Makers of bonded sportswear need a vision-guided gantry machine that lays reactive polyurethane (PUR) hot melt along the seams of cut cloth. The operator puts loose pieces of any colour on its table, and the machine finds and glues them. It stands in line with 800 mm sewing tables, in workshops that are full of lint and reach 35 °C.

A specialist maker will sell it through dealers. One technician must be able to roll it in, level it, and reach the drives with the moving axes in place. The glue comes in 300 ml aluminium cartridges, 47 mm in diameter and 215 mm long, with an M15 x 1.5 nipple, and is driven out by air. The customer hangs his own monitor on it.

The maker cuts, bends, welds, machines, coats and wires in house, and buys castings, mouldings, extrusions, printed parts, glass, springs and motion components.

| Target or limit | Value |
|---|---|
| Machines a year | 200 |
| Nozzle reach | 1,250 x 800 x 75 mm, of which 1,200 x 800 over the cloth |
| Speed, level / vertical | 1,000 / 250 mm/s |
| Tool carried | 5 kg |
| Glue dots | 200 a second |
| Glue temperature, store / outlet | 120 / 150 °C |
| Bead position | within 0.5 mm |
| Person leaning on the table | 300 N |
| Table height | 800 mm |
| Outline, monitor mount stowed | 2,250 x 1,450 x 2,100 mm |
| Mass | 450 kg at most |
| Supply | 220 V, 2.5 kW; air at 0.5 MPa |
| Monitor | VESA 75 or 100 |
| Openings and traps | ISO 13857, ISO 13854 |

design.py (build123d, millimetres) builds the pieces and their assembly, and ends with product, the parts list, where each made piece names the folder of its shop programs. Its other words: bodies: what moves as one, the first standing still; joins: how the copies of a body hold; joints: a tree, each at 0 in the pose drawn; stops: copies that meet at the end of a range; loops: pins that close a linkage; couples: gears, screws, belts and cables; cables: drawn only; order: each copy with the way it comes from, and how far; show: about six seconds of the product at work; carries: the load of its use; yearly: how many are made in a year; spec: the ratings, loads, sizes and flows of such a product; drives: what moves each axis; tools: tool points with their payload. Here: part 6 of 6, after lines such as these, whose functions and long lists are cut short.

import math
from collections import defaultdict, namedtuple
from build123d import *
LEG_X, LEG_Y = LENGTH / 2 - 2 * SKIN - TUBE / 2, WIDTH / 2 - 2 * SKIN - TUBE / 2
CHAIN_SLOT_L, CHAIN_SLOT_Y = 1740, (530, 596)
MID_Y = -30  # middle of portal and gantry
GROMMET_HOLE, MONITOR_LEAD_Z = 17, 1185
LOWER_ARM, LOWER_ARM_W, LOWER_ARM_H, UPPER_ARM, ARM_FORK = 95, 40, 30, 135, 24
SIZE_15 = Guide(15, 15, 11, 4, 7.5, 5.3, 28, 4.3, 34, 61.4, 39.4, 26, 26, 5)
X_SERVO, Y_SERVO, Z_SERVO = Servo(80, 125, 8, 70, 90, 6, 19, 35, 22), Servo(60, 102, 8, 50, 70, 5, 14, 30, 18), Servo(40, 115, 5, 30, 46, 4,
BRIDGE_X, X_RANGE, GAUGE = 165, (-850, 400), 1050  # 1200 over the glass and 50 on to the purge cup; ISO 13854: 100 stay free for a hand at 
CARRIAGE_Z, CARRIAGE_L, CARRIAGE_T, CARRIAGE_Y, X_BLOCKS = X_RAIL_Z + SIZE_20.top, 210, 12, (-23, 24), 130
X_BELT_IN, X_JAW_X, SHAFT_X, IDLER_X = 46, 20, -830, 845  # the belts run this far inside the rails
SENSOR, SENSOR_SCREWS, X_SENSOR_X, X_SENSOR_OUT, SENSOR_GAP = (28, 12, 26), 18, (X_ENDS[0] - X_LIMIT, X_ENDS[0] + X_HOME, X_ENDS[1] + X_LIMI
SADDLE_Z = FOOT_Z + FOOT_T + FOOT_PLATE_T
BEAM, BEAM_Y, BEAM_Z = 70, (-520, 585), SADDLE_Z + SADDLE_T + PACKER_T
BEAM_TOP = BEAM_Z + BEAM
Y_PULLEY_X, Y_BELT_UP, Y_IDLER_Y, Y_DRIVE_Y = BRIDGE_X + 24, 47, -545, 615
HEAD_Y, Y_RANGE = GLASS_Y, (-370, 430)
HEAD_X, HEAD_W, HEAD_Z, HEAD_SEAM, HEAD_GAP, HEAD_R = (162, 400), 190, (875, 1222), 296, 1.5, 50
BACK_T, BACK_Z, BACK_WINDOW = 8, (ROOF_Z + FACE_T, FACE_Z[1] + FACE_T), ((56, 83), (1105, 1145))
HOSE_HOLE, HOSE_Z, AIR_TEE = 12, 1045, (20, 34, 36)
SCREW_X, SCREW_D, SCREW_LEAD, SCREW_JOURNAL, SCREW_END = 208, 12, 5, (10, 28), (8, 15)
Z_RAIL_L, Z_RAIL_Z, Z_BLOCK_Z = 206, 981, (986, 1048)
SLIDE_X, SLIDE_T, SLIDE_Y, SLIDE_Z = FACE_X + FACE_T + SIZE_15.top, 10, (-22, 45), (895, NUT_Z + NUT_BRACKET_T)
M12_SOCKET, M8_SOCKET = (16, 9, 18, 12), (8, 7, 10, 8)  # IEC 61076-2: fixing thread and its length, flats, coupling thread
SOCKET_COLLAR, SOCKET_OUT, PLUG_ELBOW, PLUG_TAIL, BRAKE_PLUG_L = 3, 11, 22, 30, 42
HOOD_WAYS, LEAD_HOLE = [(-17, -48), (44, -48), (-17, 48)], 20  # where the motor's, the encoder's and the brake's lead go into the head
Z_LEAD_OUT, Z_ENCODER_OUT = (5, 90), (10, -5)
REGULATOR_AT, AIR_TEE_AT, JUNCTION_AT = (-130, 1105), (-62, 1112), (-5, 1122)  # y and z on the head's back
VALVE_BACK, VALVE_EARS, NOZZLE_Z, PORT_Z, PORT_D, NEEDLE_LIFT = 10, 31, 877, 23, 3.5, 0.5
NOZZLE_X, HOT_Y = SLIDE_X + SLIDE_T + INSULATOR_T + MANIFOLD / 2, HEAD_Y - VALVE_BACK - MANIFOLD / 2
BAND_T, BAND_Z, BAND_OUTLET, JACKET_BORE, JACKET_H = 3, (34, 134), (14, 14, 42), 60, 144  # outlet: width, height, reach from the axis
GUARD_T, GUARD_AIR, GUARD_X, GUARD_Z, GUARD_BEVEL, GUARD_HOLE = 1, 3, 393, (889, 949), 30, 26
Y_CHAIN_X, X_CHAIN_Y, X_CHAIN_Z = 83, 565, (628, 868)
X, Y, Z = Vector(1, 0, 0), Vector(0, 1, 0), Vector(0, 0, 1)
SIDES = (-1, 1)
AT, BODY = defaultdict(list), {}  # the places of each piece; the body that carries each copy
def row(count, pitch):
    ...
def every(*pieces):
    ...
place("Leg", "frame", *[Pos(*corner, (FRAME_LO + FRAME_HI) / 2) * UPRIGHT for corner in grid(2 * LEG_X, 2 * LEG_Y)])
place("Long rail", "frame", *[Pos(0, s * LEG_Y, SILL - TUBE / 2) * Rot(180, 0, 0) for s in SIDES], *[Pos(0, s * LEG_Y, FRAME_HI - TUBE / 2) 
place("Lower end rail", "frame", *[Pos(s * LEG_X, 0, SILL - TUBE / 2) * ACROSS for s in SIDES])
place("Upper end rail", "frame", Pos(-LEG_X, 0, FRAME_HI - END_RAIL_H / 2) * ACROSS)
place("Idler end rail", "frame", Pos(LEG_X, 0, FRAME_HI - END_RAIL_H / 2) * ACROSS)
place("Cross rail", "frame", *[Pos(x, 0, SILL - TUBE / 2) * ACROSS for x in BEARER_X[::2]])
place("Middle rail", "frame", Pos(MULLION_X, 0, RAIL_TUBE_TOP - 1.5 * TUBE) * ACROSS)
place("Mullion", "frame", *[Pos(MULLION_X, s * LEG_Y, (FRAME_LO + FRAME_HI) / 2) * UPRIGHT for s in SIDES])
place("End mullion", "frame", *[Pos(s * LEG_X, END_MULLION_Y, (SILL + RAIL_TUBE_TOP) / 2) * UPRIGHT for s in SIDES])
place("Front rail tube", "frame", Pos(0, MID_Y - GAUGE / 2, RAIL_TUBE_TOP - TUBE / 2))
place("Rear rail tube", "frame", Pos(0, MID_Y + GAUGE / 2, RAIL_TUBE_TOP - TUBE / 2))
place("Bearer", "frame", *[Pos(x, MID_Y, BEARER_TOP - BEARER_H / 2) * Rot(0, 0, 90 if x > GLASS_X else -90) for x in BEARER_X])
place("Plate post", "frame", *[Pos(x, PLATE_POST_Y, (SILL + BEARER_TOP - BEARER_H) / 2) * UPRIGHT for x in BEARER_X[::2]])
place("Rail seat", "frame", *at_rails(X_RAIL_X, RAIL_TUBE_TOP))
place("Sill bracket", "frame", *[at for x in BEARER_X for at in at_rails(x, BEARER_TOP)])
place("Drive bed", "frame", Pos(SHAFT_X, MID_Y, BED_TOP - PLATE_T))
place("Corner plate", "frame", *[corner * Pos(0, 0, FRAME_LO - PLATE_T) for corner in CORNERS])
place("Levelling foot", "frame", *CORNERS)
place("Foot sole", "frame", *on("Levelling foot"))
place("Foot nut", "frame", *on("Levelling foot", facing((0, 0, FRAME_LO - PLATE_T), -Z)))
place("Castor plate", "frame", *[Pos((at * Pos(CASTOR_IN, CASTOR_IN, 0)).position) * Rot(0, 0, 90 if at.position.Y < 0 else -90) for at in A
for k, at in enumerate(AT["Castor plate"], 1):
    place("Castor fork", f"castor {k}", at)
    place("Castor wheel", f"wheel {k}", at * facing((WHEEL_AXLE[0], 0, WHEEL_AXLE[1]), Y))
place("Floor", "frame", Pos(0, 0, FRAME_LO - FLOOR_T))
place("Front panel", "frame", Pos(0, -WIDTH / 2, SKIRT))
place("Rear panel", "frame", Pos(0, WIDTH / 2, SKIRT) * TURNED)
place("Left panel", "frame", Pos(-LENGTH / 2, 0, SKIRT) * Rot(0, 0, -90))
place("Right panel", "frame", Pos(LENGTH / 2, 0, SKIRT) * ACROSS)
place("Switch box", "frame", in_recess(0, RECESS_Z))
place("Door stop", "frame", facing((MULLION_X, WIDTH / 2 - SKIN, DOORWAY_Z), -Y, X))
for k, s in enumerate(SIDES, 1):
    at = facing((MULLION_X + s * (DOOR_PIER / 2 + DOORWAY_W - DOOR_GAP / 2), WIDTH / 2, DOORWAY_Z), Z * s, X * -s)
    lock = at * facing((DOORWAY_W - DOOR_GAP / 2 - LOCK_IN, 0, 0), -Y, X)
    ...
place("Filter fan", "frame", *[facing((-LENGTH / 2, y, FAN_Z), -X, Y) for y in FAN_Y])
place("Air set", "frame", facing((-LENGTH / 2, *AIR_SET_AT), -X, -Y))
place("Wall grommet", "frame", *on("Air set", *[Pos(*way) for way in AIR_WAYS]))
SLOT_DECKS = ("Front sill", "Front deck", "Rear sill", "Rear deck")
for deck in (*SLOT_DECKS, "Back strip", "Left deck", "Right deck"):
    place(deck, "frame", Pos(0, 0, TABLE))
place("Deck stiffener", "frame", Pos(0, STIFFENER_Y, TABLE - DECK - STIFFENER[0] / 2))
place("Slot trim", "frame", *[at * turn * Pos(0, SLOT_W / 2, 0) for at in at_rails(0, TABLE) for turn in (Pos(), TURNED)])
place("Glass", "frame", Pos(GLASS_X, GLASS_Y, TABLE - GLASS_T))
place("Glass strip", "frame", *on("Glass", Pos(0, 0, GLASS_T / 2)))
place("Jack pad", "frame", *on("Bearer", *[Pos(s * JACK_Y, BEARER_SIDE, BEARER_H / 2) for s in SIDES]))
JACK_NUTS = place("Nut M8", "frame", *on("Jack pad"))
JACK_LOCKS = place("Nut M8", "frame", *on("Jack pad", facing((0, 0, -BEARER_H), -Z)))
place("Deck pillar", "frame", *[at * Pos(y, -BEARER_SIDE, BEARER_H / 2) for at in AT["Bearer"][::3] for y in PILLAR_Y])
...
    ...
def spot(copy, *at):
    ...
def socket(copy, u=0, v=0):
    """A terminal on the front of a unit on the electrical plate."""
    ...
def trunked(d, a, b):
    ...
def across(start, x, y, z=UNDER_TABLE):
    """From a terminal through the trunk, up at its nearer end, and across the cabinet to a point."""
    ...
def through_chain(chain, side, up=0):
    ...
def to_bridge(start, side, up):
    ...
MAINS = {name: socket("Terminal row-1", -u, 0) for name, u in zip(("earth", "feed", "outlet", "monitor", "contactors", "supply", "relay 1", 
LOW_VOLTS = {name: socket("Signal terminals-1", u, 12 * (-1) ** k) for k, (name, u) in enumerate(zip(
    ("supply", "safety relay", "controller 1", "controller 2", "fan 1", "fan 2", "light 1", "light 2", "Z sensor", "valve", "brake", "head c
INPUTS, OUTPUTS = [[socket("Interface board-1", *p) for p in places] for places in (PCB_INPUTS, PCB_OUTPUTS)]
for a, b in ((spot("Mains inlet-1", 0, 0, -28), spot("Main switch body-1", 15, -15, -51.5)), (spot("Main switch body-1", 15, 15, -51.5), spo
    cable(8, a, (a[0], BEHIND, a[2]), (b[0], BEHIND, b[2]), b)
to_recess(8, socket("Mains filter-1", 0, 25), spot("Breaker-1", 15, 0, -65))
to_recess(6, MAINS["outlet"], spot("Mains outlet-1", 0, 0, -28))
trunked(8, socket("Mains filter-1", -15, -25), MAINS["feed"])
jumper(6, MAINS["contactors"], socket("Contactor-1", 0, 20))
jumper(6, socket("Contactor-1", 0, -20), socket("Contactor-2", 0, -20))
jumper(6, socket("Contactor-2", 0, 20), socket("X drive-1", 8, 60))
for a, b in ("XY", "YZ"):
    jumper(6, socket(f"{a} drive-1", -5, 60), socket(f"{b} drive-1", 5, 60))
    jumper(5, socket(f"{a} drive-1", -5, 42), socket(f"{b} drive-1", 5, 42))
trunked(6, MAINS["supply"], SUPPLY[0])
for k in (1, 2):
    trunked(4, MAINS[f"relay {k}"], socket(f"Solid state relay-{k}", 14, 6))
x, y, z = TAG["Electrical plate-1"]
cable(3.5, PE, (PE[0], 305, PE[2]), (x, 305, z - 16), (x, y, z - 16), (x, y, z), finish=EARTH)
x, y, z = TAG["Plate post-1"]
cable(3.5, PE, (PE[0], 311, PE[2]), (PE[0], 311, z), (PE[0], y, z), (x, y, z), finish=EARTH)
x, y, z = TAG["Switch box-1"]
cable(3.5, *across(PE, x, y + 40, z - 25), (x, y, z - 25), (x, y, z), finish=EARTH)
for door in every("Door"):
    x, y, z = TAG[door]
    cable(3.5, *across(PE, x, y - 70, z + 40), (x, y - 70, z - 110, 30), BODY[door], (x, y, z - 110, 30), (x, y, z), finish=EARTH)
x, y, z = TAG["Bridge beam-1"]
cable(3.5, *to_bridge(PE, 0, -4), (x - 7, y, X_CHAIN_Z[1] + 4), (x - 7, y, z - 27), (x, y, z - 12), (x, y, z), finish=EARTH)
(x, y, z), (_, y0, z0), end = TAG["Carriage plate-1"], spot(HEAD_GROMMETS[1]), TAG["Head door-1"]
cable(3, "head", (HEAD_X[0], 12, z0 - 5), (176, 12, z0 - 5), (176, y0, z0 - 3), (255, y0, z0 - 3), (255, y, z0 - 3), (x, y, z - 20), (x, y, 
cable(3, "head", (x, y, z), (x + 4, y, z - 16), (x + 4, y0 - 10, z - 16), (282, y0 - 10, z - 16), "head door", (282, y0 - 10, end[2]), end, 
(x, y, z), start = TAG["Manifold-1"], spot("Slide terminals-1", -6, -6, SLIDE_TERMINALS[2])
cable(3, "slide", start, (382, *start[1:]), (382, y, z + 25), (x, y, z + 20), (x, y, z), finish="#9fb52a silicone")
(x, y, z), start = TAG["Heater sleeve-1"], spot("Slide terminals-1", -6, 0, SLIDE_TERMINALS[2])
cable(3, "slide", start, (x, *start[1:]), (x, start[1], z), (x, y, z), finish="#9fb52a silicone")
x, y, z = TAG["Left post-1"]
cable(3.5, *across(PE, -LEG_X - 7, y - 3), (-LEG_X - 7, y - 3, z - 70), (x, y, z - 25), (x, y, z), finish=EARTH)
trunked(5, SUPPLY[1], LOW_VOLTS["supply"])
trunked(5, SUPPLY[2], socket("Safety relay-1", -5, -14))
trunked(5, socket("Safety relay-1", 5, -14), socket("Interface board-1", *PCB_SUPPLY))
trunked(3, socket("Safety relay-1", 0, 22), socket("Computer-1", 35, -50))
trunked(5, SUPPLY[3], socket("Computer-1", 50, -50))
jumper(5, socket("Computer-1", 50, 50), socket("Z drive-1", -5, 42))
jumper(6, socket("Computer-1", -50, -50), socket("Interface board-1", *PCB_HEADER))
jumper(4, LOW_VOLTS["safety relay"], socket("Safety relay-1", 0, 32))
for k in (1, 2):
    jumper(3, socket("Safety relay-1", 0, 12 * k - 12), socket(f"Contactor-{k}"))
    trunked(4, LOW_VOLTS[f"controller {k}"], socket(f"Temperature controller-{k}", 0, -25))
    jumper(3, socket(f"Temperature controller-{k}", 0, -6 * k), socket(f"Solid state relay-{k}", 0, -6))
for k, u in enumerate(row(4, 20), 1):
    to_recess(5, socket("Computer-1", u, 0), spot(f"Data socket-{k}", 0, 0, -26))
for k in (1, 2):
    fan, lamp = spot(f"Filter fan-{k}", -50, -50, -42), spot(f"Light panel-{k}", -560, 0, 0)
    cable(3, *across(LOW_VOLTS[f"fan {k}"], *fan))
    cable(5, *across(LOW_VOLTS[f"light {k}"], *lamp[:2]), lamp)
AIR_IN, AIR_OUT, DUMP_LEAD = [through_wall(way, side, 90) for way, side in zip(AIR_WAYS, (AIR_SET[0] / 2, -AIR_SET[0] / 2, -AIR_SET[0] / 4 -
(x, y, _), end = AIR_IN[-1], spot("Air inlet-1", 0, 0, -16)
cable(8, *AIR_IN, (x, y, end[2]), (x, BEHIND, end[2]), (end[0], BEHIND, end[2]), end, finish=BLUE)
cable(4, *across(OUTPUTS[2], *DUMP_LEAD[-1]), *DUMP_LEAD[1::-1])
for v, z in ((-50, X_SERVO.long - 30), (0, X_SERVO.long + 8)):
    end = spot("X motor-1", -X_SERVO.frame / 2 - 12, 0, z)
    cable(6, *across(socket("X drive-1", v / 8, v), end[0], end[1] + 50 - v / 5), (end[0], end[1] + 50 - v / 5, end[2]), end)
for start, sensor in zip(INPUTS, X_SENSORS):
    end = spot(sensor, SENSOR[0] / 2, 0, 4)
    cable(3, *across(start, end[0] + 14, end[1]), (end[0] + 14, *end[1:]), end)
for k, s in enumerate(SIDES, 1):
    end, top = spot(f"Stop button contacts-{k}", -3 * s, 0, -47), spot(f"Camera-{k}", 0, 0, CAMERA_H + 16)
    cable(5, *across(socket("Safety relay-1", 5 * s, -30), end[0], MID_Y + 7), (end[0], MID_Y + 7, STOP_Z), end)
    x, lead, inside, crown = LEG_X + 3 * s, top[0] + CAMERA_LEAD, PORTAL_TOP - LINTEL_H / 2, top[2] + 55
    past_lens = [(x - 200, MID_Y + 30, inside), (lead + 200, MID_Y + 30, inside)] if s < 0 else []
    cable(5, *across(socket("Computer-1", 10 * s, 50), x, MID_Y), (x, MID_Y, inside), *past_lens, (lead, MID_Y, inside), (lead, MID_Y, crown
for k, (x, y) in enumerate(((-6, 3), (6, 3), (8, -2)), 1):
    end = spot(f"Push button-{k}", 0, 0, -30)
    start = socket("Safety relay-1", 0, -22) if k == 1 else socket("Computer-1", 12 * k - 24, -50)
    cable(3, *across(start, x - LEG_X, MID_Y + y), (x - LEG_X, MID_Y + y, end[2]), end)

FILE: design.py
for start, plug, s in ((socket("Computer-1", -40, 50), "Video plug-1", 1), (MAINS["monitor"], "Monitor power plug-1", -1)):
    end, y = spot(plug, 0, 0, 22), MID_Y + 3 * s
    along_arm = [spot("Parallel link-1", x, -20 + 3 * s, -12) for x in (45, UPPER_ARM - 5)]
    cable(6, *across(start, -LEG_X, y - 3), (-LEG_X, y, MONITOR_LEAD_Z), (-985, y, MONITOR_LEAD_Z), "elbow knuckle", (*spot("Elbow knuckle-1", 24, -30 + 3 * s, -55), 40),
          spot("Elbow knuckle-1", 24, -30 + 3 * s, 0), "parallel link", *along_arm, "wrist knuckle", spot("Wrist knuckle-1", 70 + 10 * s, -7 + 4 * s, -36), (-828 + 18 * s, -130 + 4 * s, 1290, 150),
          (*end[:2], 1100, 150), end)

# Y motor and sensors, through the X chain
for v, z, side in ((-50, Y_SERVO.long - 30, 14), (0, Y_SERVO.long + 8, 7)):
    end, x = spot("Y motor-1", -Y_SERVO.frame / 2 - 12, 0, z), 104 + side
    cable(6, *to_bridge(socket("Y drive-1", 0, v), side, -4), (x, X_CHAIN_Y + side, X_CHAIN_Z[1] + 4), (x, Y_DRIVE_Y, BEAM_TOP), (x, *end[1:]), end)
for start, sensor, side in zip(INPUTS[3:], Y_SENSORS, (-6, -10, -14)):
    end, x, z = spot(sensor, 0, SENSOR[1] / 2, 4), BRIDGE_X - BEAM / 2 - 10, BEAM_TOP - 20 + side
    cable(3, *to_bridge(start, side, -4), (x, X_CHAIN_Y + side, X_CHAIN_Z[1] + 4), (x, X_CHAIN_Y + side, z), (x, end[1], z), (x, *end[1:]), end)


def to_head(start, side, up, lift=0):
    """Through both chains to the head's back; lift is the place in the Y chain."""
    x, y, z = Y_CHAIN_X + side, X_CHAIN_Y - side, SADDLE_Z + 9 + lift
    return [*to_bridge(start, -side, up), (125, y, X_CHAIN_Z[1] - up), (x, y, z), (x, Y_CHAIN_FROM + 100, z), *through_chain(Y_CHAIN, side, lift)]


def to_junction(d, start, side, up=4, lift=0, **more):
    x, y, z = Y_CHAIN_X + side, JUNCTION_AT[0] + 15 - lift, JUNCTION_AT[1] + side
    cable(d, *to_head(start, side, up, lift), (x, y, Y_CHAIN_Z[1] - lift), (x, y, z), (HEAD_X[0] - JUNCTION[2], y, z), **more)


# Z motor, its encoder, each heater, each thermocouple, the head's signals and its air, through both chains to the junction box and the air tee
for start, name in zip((INPUTS[6], *OUTPUTS), ("Z sensor", "valve", "brake")):
    trunked(3, start, LOW_VOLTS[name])
*LANES, AIR_LANE = row(5, 7)
for start, side in zip((socket("Z drive-1", 0, -50), MAINS["heater 1"], LOW_VOLTS["head cable"], socket("Z drive-1")), LANES):
    to_junction(6, start, side)
to_junction(6, MAINS["heater 2"], -7, -9, 7)
for k in (1, 2):
    trunked(4, socket(f"Solid state relay-{k}", -14, 6), MAINS[f"heater {k}"])
    to_junction(3.5, socket(f"Temperature controller-{k}", 8, 25), 2 + 4 * k, -9, 7, finish="green plastic")
x = Y_CHAIN_X + AIR_LANE
cable(6, *AIR_OUT, *to_head(AIR_OUT[-1], AIR_LANE, 4), (x, -12, Y_CHAIN_Z[1]), (x, -12, AIR_TEE_AT[1]), (x, *AIR_TEE_AT), spot("Air tee-1", 0, 0, AIR_TEE[2]))

# Inside the head
BESIDE_MOTOR, SERVO_LEAD = Z_SERVO.frame / 2 + 3.5, "#5c5f5d plastic"
WINDINGS, BRAKE_COIL = [spot("Z motor-1", s * Z_LEAD_OUT[0], BESIDE_MOTOR, Z_LEAD_OUT[1] + 6) for s in SIDES]
for lead, end in (("Motor", WINDINGS), ("Encoder", spot("Z motor-1", *Z_ENCODER_OUT, Z_SERVO.long + Z_SERVO.cap + 12))):
    start = spot(f"{lead} socket-1", 0, 0, -M12_SOCKET[1])
    cable(5, "head", start, (start[0], end[1], start[2]), end, finish=SERVO_LEAD)
x, y, z = spot("Brake socket-1", 0, 0, -M8_SOCKET[1])
cable(3, "head", (x, y, z), (x - 11, y, z), (x - 11, y, z - 40), (*BRAKE_COIL[:2], z - 60), BRAKE_COIL, finish=SERVO_LEAD)


def by_tower(*points):
    return [(*spot("Tower shroud-1", *p[:3]), *p[3:]) for p in points]


# From the plugs on the tower's cap, down its outside and through the hood to the junction box
MOTOR_WAY, ENCODER_WAY, BRAKE_WAY = HOOD_WAYS
MOTOR_TAIL, ENCODER_TAIL = [[spot(plug, PLUG_TAIL, 0, PLUG_ELBOW), (*spot(plug, PLUG_TAIL + out, 0, PLUG_ELBOW), 50)] for plug, out in (("Motor plug-1", 20), ("Encoder plug-1", 45))]
(_, y, z), WINDOW_Y = spot(HEAD_GROMMETS[1]), HEAD_Y + BACK_WINDOW[0][0] + 5
cable(6, "head", *MOTOR_TAIL, *by_tower((*MOTOR_WAY, 150, 150), (*MOTOR_WAY, -118)), (181, HEAD_Y - 10, 1104), (181, WINDOW_Y + 4, 1114), (HEAD_X[0], WINDOW_Y + 4, 1114), finish=SERVO_LEAD)
cable(5, "head", *ENCODER_TAIL, *by_tower((*ENCODER_WAY, 130, 150), (*ENCODER_WAY, -30)), (260, y, z + 45), (260, y, z + 3), (180, y, z + 3), (180, WINDOW_Y, z + 3),
      (HEAD_X[0], WINDOW_Y, z + 3), finish=SERVO_LEAD)
cable(4, "head", spot("Brake plug-1", 0, 0, BRAKE_PLUG_L), spot("Brake plug-1", 0, 0, BRAKE_PLUG_L + 18), *by_tower((42, 44, 240, 30), (*BRAKE_WAY, 180, 60), (*BRAKE_WAY, -40)),
      (SCREW_X + BRAKE_WAY[0], WINDOW_Y, 1136), (HEAD_X[0], WINDOW_Y, 1136), finish=SERVO_LEAD)
(_, FEED_Y, FEED_Z), (_, WAY_Y, WAY_Z) = spot(HEAD_GROMMETS[0]), spot(HEAD_GROMMETS[3])
cable(3, "head", (HEAD_X[0], WAY_Y, WAY_Z + 3), (255, WAY_Y, WAY_Z + 3), (255, WAY_Y, SLIDE_Z[1] - 5), spot(Z_SENSOR[0], 0, -SENSOR[1] / 2, 15))
# What goes on to the slide hangs in loops, which roll through the whole Z stroke
for s, v in zip(SIDES, (8, 0)):
    end, y, z = spot("Slide terminals-1", 0, v, SLIDE_TERMINALS[2]), WAY_Y + 2.8 * s, WAY_Z - 1.5
    cable(5, "head", (HEAD_X[0], y, z), (275, y, z), (275, y, 1035, 28), "slide", (335, y, 1035, 28), (335, y, end[2]), (335, *end[1:]), end)
cable(6, "head", spot("Air tee-1", AIR_TEE[0] / 2, REGULATOR_AT[1] - AIR_TEE_AT[1], 25), spot("Regulator-1", -25, 32, 0))
HOSE, ELBOW, PILOT = spot("Regulator-1", -15, 0, -34), spot("Air elbow-1", 20, 0, 13), spot("Valve solenoid-1", 0, 36, 130)
cable(6, "head", HOSE, (*HOSE[:2], HOSE_Z), (200, FEED_Y, HOSE_Z), (200, FEED_Y, FEED_Z), (266, FEED_Y, FEED_Z), (266, FEED_Y, 1040),
      "slide", (272, -88.3, 1040), (272, -88.3, ELBOW[2]), ELBOW, finish="white plastic")  # PTFE, for the hot cap
cable(6, "head", spot("Air tee-1"), (184, *AIR_TEE_AT), *[(x, WAY_Y, AIR_TEE_AT[1]) for x in (184, 265)], (265, WAY_Y, 950, 28),
      "slide", (PILOT[0], WAY_Y, 950, 28), (PILOT[0], WAY_Y, 1028), (*PILOT[:2], 1028), PILOT)
COIL, LEAD = spot("Valve solenoid-1", 0, 22, 126), spot("Slide terminals-1", -6, -14, SLIDE_TERMINALS[2])
cable(3, "slide", LEAD, (*COIL[:2], LEAD[2]), COIL)
LEADS_X = GUARD_X - 5  # the heaters' leads run down inside the guard
for k, (heater, s) in enumerate(zip((spot("Heater-1", 0, 0, 8), spot("Band heater-1", BAND_OUTLET[2], 0, BAND_Z[0] + BAND_OUTLET[1] / 2)), SIDES), 1):
    live, neutral = [spot("Slide terminals-1", u, -4 - 5 * k, SLIDE_TERMINALS[2]) for u in (2, 8)]
    tab_in, tab_out = [spot(f"Thermal cut-out-{k}", -u, 0, 17) for u in row(2, 9)]
    couple, end = [spot("Thermocouple socket-1", 4 * s, v, COUPLE_SOCKET[2]) for v in row(2, 5)]
    for a, b in ((live, tab_in), (tab_out, heater), (neutral, heater), (couple, heater)):
        cable(2.5, "slide", a, (LEADS_X, *a[1:]), (LEADS_X, *b[1:]), b, finish="green silicone" if a is couple else "white silicone")
    y, z = WAY_Y + 4.8 * s, AIR_TEE_AT[1]
    cable(3, "head", (HEAD_X[0], y, z), (256, y, z), (256, y, 985, 24), "slide", (312, y, 985, 24), (312, y, end[2]), (312, *end[1:]), end, finish="green silicone")

# ---------------------------------------------------------------- order of assembly


def names(items):
    return [copy for item in items for copy in (every(item) if item in AT else [item])]


def first(*items):
    return [{"put": names(items)}]


def put(way, *items):
    """The pieces, or single copies, come from this far away; a list gives several straight moves."""
    if isinstance(way, list):
        return [{"put": names(items), "path": [xyz(move) for move in way]}]
    return [{"put": names(items), "from": xyz(way.normalized()), "travel": round(way.length)}]


def built(name, way, *steps):
    """A group that is built aside, then put in."""
    return [{"group": name, "steps": sum(steps, [])}] + put(way, "@" + name)


def along_axis(travel, *items):
    """Each copy comes along its own z."""
    ways = defaultdict(list)
    for copy in names(items):
        ways[tuple(xyz(where(copy).z_axis.direction))].append(copy)
    return [step for way, alike in ways.items() for step in put(Vector(way) * travel, *alike)]


def at_the_back(copy):
    return where(copy).position.Y > CHAIN_SLOT_Y[0]


def screws(*fastenings, only=bool):
    return [step for name in fastenings for step in along_axis(FASTENINGS[name].length + 25, *filter(only, FASTENINGS[name].copies))]


def shims(*inward):
    """A wall's shims slide in over its lower flange from under the floor."""
    return [step for way in inward for step in put(way * 40, *[copy for copy in every("Skirt shim") if round(-where(copy).position.dot(way)) in (LEG_X, LEG_Y)])]


def threaded(*items):
    return [{"put": names(items), "in_place": "threaded"}]


def set_in(*hosts):
    """The rivet nuts, clinch nuts and studs of these pieces. Rivet nuts and studs come from the side of the screw's head."""
    mine = [nut for nut, host, _ in NUT_JOINS if host in names(hosts)]
    return along_axis(5, *[nut for nut in mine if nut.startswith(CLINCH)]) + along_axis(-15, *[nut for nut in mine if not nut.startswith(CLINCH)])


def earthed(*hosts):
    return [step for layer in zip(*[EARTH_TAGS[host] for host in names(hosts)]) for step in along_axis(15, *layer)]


def bearing(k):
    return f"Bearing outer ring-{k}", f"Bearing inner ring-{k}"


def idler(k, copy, way):
    mouth = where(copy).z_axis.direction * 50
    return built(f"idler {k}", way, first(copy), put(mouth, *bearing(2 * k - 1)), put(mouth, f"Idler spacer-{k}"), put(mouth, *bearing(2 * k)))


UP, DOWN = Z * 800, Z * -200
ORDER = first("Corner plate")
for stage in (["Leg"], every("Long rail")[:2], ["Lower end rail"], ["Cross rail"], ["Mullion", "End mullion", "Plate post"], ["Middle rail"], RAIL_TUBES,
              ["Bearer", "Drive bed", "Rail seat", "Rail tube sleeve"], every("Long rail")[2:], END_RAILS, ["End rail sleeve", "Sill bracket"]):
    ORDER += put(UP, *stage)
ORDER += set_in(*FRAME_PIECES) + earthed("Plate post-1") + put(Z * -20, "Post grommet") + put(DOWN, "Floor") + screws("floor")
for k in range(1, 5):
    ORDER += put(DOWN, f"Castor plate-{k}", f"Castor fork-{k}", f"Castor wheel-{k}")
ORDER += screws("castors")
ORDER += built("feet", DOWN, first("Levelling foot", "Foot sole"), put(Z * 80, "Foot nut"))

FROM_THE_END = [Y * 20 + Z * 4, X * 1700]
ORDER += put(FROM_THE_END, "Cable trunk") + screws("cable trunk")
ORDER += built("electrics", FROM_THE_END, first("Electrical plate"), set_in("Electrical plate"), earthed("Electrical plate"),
               put(Y * 200, *DEVICES, "Solid state relay", "Power supply", "Board standoff"),
               built("rail units", Y * 200, first("DIN rail-1"), *[put(X * 320, copy) for copy in every(*RAIL_UNITS)[1:]]),
               built("terminals", Y * 200, first("DIN rail-2"), put(X * 320, "Terminal row")),
               put(Y * 200, "Interface board"), screws("devices", "DIN rail", "board"))
ORDER += screws("electrical plate") + built("X tray", [Z * -30, Y * 200], first("X chain tray"), set_in("X chain tray"), put(Y * 100, "Tray wall"), put(Z * 30, "Tray grommet"))
ORDER += screws("X tray") + put([Y * 20, Z * 200], "Deck prop") + screws("deck prop")

ORDER += put(Z * 150, "X rail") + screws("X rails")
for pair, x in ((every("X block")[:2], BRIDGE_X - X_BLOCKS / 2), (every("X block")[2:], BRIDGE_X + X_BLOCKS / 2)):
    ORDER += put([X * (IDLER_X - 30 - x), Z * 150], *pair)
X_DRIVE = first("X reducer", "X reducer output", "X reducer input") + put(X * 80, "X motor", "X encoder", "X rotor") + screws("X motor") + along_axis(80, "X coupling")
for k, s in enumerate(SIDES, 1):
    X_DRIVE += put(Y * s * 80, f"Cross shaft-{k}")
    for n in (2 * k - 1, 2 * k):
        X_DRIVE += put(Y * s * 400, f"Pillow block-{n}", f"Pillow insert-{n}")
X_DRIVE += put(Z * 80, "X key") + along_axis(80, "X pulley") + screws("X pulleys", "pillow inserts")
ORDER += put(Z * 150, "Bearing riser") + built("X drive", Z * 200, X_DRIVE) + put(Z * 150, "Washer M10") + screws("X reducer", "pillow blocks")
ORDER += put([X * 20, Z * 100], *every("X buffer")[:2])
for k, s in enumerate(SIDES, 1):
    inward = Y * s * -100
    ORDER += built(f"tensioner {k}", Z * 150, first(f"Idler block-{k}"), put(inward, f"X idler pin-{k}"), idler(k, f"X idler-{k}", inward), put(inward, f"Circlip-{k}"),
                   put(X * -40, f"X buffer-{k + 2}"))
ORDER += put(Z * 30, "Washer M6") + screws("idler blocks") + along_axis(30, "Nut M6") + put([X * -42, Z * 100], *FASTENINGS["X tensioners"].copies)
ORDER += built("sensor brackets", Y * -150, first("Sensor bracket"), set_in("Sensor bracket")) + screws("sensor brackets") + put(Z * 100, *X_SENSORS) + screws("X sensors")
ORDER += built("X carriages", Z * 100, first("Blade"), put(Z * -30, "Dowel"), put(Z * -40, *CARRIAGES), screws("blades"), put(Z * -40, "Sensor flag"), screws("sensor flag"))
ORDER += screws("X blocks") + put(Z * 50, "X striker") + screws("X strikers") + threaded("X belt")
for jaw, s in zip(X_JAWS, SIDES):
    ORDER += put([Z * -10, Y * s * -100, Z * 150], jaw)
ORDER += screws("X jaws") + put(Z * 300, "Chain end-1") + screws("Chain end-1")

ORDER += put(Z * 200, "Light panel") + screws("lights") + built("jacks", Z * 200, first("Jack pad"), put(Z * -70, *JACK_NUTS)) + along_axis(30, *JACK_LOCKS) + put(Z * 150, "Deck pillar")
ORDER += built("front wall", Y * -200, first("Front panel"), built("switch box", Y * 100, first("Switch box"), set_in("Switch box")), earthed("Switch box"),
               put(Y * -150, "Breaker", "Mains inlet", "Mains outlet", "Data socket", "Air inlet"), put(Y * 100, "Main switch body"), put(Y * 100, "Air inlet nut"),
               put(Y * -100, "Main switch plate", "Main switch knob"), screws("sockets", "main switch"), put(Y * 80, "Nut M3"))
ORDER += built("left wall", X * -100, first("Left panel"), set_in("Left panel"), put(X * -100, "Filter fan", "Air set", "Wall grommet"), screws("fans", "air set")) + put(X * 100, "Right panel")
for deck, trim in zip(SLOT_DECKS, every("Slot trim")):
    aside, stiffener = where(trim).y_axis.direction, put(Z * -50, "Deck stiffener") + put(Z * -50, "Slot floor") if deck == "Rear deck" else []
    ORDER += built(deck.lower(), [aside * 4, Z * 100], first(deck), stiffener, put(aside * -20, trim))
ORDER += put(Z * 100, "Left deck", "Right deck")
ORDER += shims(X, -X, Y) + screws("skirt", "deck", "deck pillars", only=lambda copy: not at_the_back(copy)) + put(Z * 100, "Purge cup", "Bridge foot") + put(Z * 40, "Foot dowel")

BRIDGE = first("Bridge beam") + along_axis(50, "Y rail") + screws("top rail", "side rail")
BRIDGE += put(Y * 800, *every("Y block")[::2]) + put(Y * 800, *every("Y block")[1::2])
BRIDGE += put(Y * -100, "Front end block") + built("fork", Y * -100, first("Idler fork"), put(Y * 50, "Shim ring"), idler(3, "Y idler-1", Y * 50), put(Z * 60, "Y idler pin"))

BRIDGE += built("rear end", Y * 100, first("Rear end block"), put(Z * 100, *bearing(7)), put(Y * -80, "Y pulley"),
                built("keyed shaft", Z * 120, first("Y shaft"), put(Y * -30, "Y key")), screws("Y pulley"), put(Z * 60, *bearing(8)),
                put(Z * 60, "Coupling housing"), screws("coupling housing"), put(Z * 80, "Y coupling"), put(Z * 60, "Y reducer", "Y reducer output", "Y reducer input"),
                put(Z * 60, "Y motor", "Y encoder", "Y rotor"), screws("Y motor"))
BRIDGE += screws("front end", "rear end") + put(Z * 50, "Y stop", *Y_SENSORS) + screws("Y stops", "Y sensors") + along_axis(30, "Y buffer") + earthed("Bridge beam")
BRIDGE += put(DOWN, "Beam dowel") + put(DOWN, "Packer", "X chain anchor") + put(DOWN, "Saddle", "Chain end-2") + put(DOWN, "Foot plate") + screws("beam", "X anchor", "Chain end-2")
ORDER += built("bridge", Z * 100, BRIDGE) + screws("bridge feet") + built("Y tray", Z * 200, first("Y chain tray"), set_in("Y chain tray"))
ORDER += screws("Y tray") + put(Z * 200, "Chain end-3") + screws("Chain end-3")

# The belt is pushed through the beam and led round both wheels at the open end blocks, the fork drawn out of its pocket for this
ORDER += threaded("Y belt") + put(Z * 80, *Y_JAW) + put(X * 60, "Belt block") + screws("Y jaw")
ORDER += put(Y * -30, "End cover-1") + put(Y * 30, "End cover-2") + screws("front cover", "rear cover", "Y tensioner")
# The ball screw goes into its tail bearing on the bench, where an anvil backs the inner ring through the roof
ORDER += built("roof", Z * 100, first("Carriage roof"), put(Z * 40, "Tail bearing outer ring", "Tail bearing inner ring"),
               built("screw", Z * 40, first("Ball screw", "Ball nut"), put(Z * 120, "Nut bracket"), screws("ball nut")), put(Z * 40, "Back plate"), screws("back plate foot"))
ORDER += screws("top blocks", "belt block") + built("face", X * 100, first("Carriage plate"), put(Z * 150, *STOP_NUT), screws("Z stop"), earthed("Carriage plate"))
ORDER += screws("side blocks", "carriage") + built("cover brackets", X * 100, first("Cover bracket"), set_in("Cover bracket"), put(X * 30, *HEAD_GROMMETS))
ORDER += put(X * 100, "Z rail", *Z_SENSOR) + screws("Z rail", "cover brackets", "Z sensor")
for copy, z in zip(every("Z block"), Z_BLOCK_Z):
    ORDER += put([Z * (Z_RAIL_Z + (Z_RAIL_L + SIZE_15.long) / 2 + 1 - z), X * 100], copy)
ORDER += built("head plate", Z * 100, first("Head plate"), put(Z * -20, *TOP_STOP_NUT), screws("Z top stop")) + screws("head plate", "back plate head") + put(Z * 100, "Thrust block")
for k in (1, 2):
    ORDER += put(Z * 100, f"Thrust bearing outer ring-{k}", f"Thrust bearing inner ring-{k}")
for stage in (["Bearing lock nut"], ["Z coupling"], ["Z motor mount"], ["Z motor", "Z encoder", "Z rotor"]):
    ORDER += put(Z * 100, *stage)
ORDER += screws("thrust block", "Z motor") + put(X * 100, "Z plate") + screws("Z blocks", "nut bracket") + put(X * 100, "Slide terminals", "Thermocouple socket") + screws("slide terminals")
ORDER += built("hot unit", X * 150, first("Manifold"), put(Z * 20, "Heat break"), put(Z * 50, "Heater sleeve"), screws("sleeve"), put(Z * 200, "Band heater"), put(Z * 200, "Sleeve jacket"),
               along_axis(90, "Heater", "Thermal cut-out"), screws("heaters"), put(X * -30, "Manifold dowel"), put(X * -30, "Insulator"),
               put(Y * 30, "Port seal"), put(Y * 60, "Valve body", "Nozzle", "Stroke adjuster", "Piston housing", "Valve solenoid", "Valve needle"), screws("valve"))
ORDER += put(X * 30, "Conical washers") + screws("manifold") + earthed("Manifold", "Heater sleeve")
ORDER += built("guard", [Z * -15, X * 150], first("Heat guard"), put(Z * -20, "Guard floor")) + screws("heat guard")
ORDER += built("cartridge", Z * 300, first("Cartridge adapter"), put(Z * -30, "Stem seal"), put(Z * 30, "Nipple seal"), put(Z * 30, "Glue cartridge"))
ORDER += built("cap", Z * 100, first("Air cap"), put(Z * -30, "Cap seal"), put(Z * 60, "Cap ring"), put(Z * 30, *CAP_CLIP), put(Z * 30, "Air elbow"))
ORDER += put(X * -150, "Junction box", "Air tee", "Y chain anchor") + put(X * -150, "Regulator", "Regulator knob", "Gauge", "Gauge hand") + screws("junction box", "air tee", "Y anchor", "regulator")
# Each chain is bought made up, and is laid in and snapped onto its end brackets
ORDER += put(X * -100, "Chain end-4") + screws("Chain end-4") + threaded(*every("Chain link")[::2]) + threaded(*every("Chain link")[1::2])
ORDER += built("hood", Z * 650, first("Head cover"), set_in("Head cover"), put(Y * 50, "Head cover side"), put(X * 50, "Door catch"), screws("door catch")) + screws("head cover")
ORDER += built("head door", X * 150, first("Head door"), set_in("Head door"), put(Z * 50, "Door lid"), earthed("Head door"), put(Y * 30, "Door knob"), screws("door knob"))
for k in (5, 6):
    ORDER += put(Y * -50, f"Hinge leaf-{k}", f"Hinge flap-{k}")
ORDER += screws("head hinges") + put(Z * 30, "Hood grommet") + built("tower", Z * 260, first("Tower shroud"), set_in("Tower shroud"))
ORDER += put(X * 40, "Tower cheek-1") + put(X * -40, "Tower cheek-2") + screws("tower cheeks", "tower shroud")
ORDER += built("tower cap", Z * 50, first("Tower cap"), put(X * 40, "Brake socket"), put([X * -6, Z * -80], "Brake socket nut"),
               put(Y * -30, "Motor socket", "Encoder socket"), put([Y * 10, Z * -60], "Socket nut"))
ORDER += screws("tower cap") + along_axis(30, "Motor plug", "Encoder plug", "Brake plug")
# The jack pads are set to one height against a dial gauge on the head while the well is open; only then is the pane laid on them
ORDER += built("pane", [Z * 15, X * 1500], first("Glass"), [{"put": ["Glass strip-1"], "in_place": "wound"}])

for k, (post_name, s) in enumerate(zip(("Left post", "Right post"), SIDES), 1):
    inside = [Y * 25, X * s * -100]
    steps = first(post_name) + set_in(post_name) + put(Z * -50, f"Post plate-{2 * k - 1}") + put(Z * 50, f"Post plate-{2 * k}")
    steps += put(Y * -60, f"Stop button body-{k}", f"Stop button head-{k}") + put(inside, f"Stop button nut-{k}") + put(inside, f"Stop button contacts-{k}")
    if s < 0:
        steps += earthed(post_name) + put(Y * -60, "Push button") + put([Y * 40, X * 100], "Push button nut") + put(X * -30, "Grommet-3")
        steps += put(X * -300, *ARM_PARTS) + screws("monitor arm") + put(X * 100, *ARM_NUTS)
    ORDER += built(f"post {k}", Z * 100, steps)
for k, s in enumerate(SIDES):
    ORDER += put([Z * -250, X * s * -150, Y * 900], *FASTENINGS["post feet"].copies[4 * k:4 * k + 4])
ORDER += built("lintel", Z * 100, first("Portal beam"), along_axis(30, "Beam cap"), set_in("Portal beam"), put(Z * 50, "Camera bracket", "Grommet-1", "Grommet-2"), screws("camera brackets"),
               put(Z * 100, "Camera"), screws("cameras"), put(Z * -100, "Lens"))
ORDER += screws("post heads") + put(Z * 100, "Video plug", "Monitor power plug")
for k, s in enumerate(SIDES, 1):
    ORDER += put([Z * 25, X * s * -100], f"Post foot bush-{k}") + put([Z * -25, X * s * -100], f"Post head bush-{k}")
ORDER += put(X * 40, "Post cover-1") + put(X * -40, "Post cover-2") + screws("post covers")

REAR_WALL = first("Rear panel") + set_in("Rear panel") + put(Y * -100, "Door stop") + built("doors", Y * 100, first("Door"), set_in("Door"), earthed("Door"))
REAR_WALL += put(Y * 50, "Lock barrel", "Lock plug") + put(Y * -50, "Lock nut") + put(Y * -50, "Lock cam")
REAR_WALL += put(Y * 50, *every("Hinge leaf")[:4], *every("Hinge flap")[:4]) + screws("cabinet hinges")
ORDER += built("rear wall", Y * 100, REAR_WALL) + put([Z * 5, Y * 200], "Back strip") + shims(-Y) + screws("skirt", "deck", only=at_the_back)

product = {
    "name": "Vision-guided PUR glue dispensing gantry",
    "yearly": 200,
    "pieces": PIECES,
    "bodies": {body: [copy for copy in BODY if BODY[copy] == body] for body in dict.fromkeys(BODY.values())},
    "joins": JOINS,
    "joints": JOINTS,
    "loops": LOOPS,
    "couples": COUPLES,
    "stops": [{"joint": "needle", "at": 0, "between": ["Valve needle-1", "Nozzle-1"]}, {"joint": "needle", "at": NEEDLE_LIFT, "between": ["Valve needle-1", "Stroke adjuster-1"]}],
    # At 90% efficiency: X 2.4 N m x 5 on a radius of 23.9; Y 1.27 N m x 5 on 19.1; Z 0.32 N m on a lead of 5; the needle 0.5 MPa on a piston of 14
    "drives": [
        {"joint": "X", "by": ["X motor-1", "X rotor-1"], "rated": 450, "peak": 1350, "speed": 1000},
        {"joint": "Y", "by": ["Y motor-1", "Y rotor-1"], "rated": 300, "peak": 890, "speed": 1000},
        {"joint": "Z", "by": ["Z motor-1", "Z rotor-1"], "rated": 360, "peak": 1070, "speed": 250, "brake": True},
        {"joint": "needle", "by": ["Piston housing-1", "Valve needle-1"], "rated": 60, "peak": 75, "speed": 400},
    ],
    "tools": [{"on": "Nozzle-1", "at": [NOZZLE_X, HEAD_Y, NOZZLE_Z], "payload_kg": 5}],
    # 220 V, 2.5 kW, 11 A: inlet, main switch, 16 A earth-leakage breaker and filter to the terminal row, in 3 x 1.5 mm2.
    #   Through both contactors in series, 1.5 mm2 cores: X drive (5.5 A, 17 A peak), Y drive (2.8 A, 10 A peak), Z drive (1.6 A, 5.8 A peak).
    #   Each drive has a motor cable (0.75 mm2, Z 0.5 mm2) and an encoder cable: X under the table, Y through the X chain, Z through both chains and the junction box.
    #   Through a fuse, a solid state relay and a 3 x 0.5 mm2 cable each: two 200 W heaters (0.9 A), each behind its cut-out, by the junction box and the slide terminals.
    #   Each thermocouple has a screened type K extension cable of its own, joined only by type K plugs, so its cold junction lies in its controller.
    #   Fused: the 24 V supply, the outlet in the recess and the monitor lead.
    #   Earth wires of their own go to the electrical plate, the frame, the switch box, both rear doors, the left post and the bridge; from the heater cables' earth cores,
    #   to the carriage plate, the head door, the manifold and the heater sleeve. Each motor cable has an earth core.
    # 24 V, 8.8 A, from the power supply: computer 2.5 A (it feeds both cameras by PoE), backlights 3 A, one fan blowing in and one out 0.4 A, contactor coils 0.5 A,
    #   safety relay and temperature controllers 0.4 A, interface board 1.1 A.
    #   The board takes the seven travel sensors and switches the valve solenoid (0.3 A), the Z brake (0.3 A) and the dump valve (0.2 A).
    #   The head's signal cable carries valve, brake and Z sensor, on seven cores and seven terminals. The top push button resets the safety relay; the others go to the motion card.
    #   Both stop buttons run in two channels to the safety relay. Its instant contacts drop the board's supply, so the brake closes and the dump valve vents the glue,
    #   and tell the motion card to brake X and Y and halt Z. Its delayed contacts drop both contactors 0.2 s later.
    # Air, 0.5 MPa: inlet, filter-regulator and dump valve (outside the cabinet, where they drain and vent), both chains, tee on the head, then the valve's solenoid and, by the regulator, the cartridge.
    "cables": CABLES,
    "order": ORDER,
    "show": SHOW,
    "carries": [{"on": ["Glass-1"], "newtons": 300}],
    "spec": {"grams": 350000, "volts": 220, "watts": 2500, "hot": {"Heater-1": 150, "Band heater-1": 120}},
}
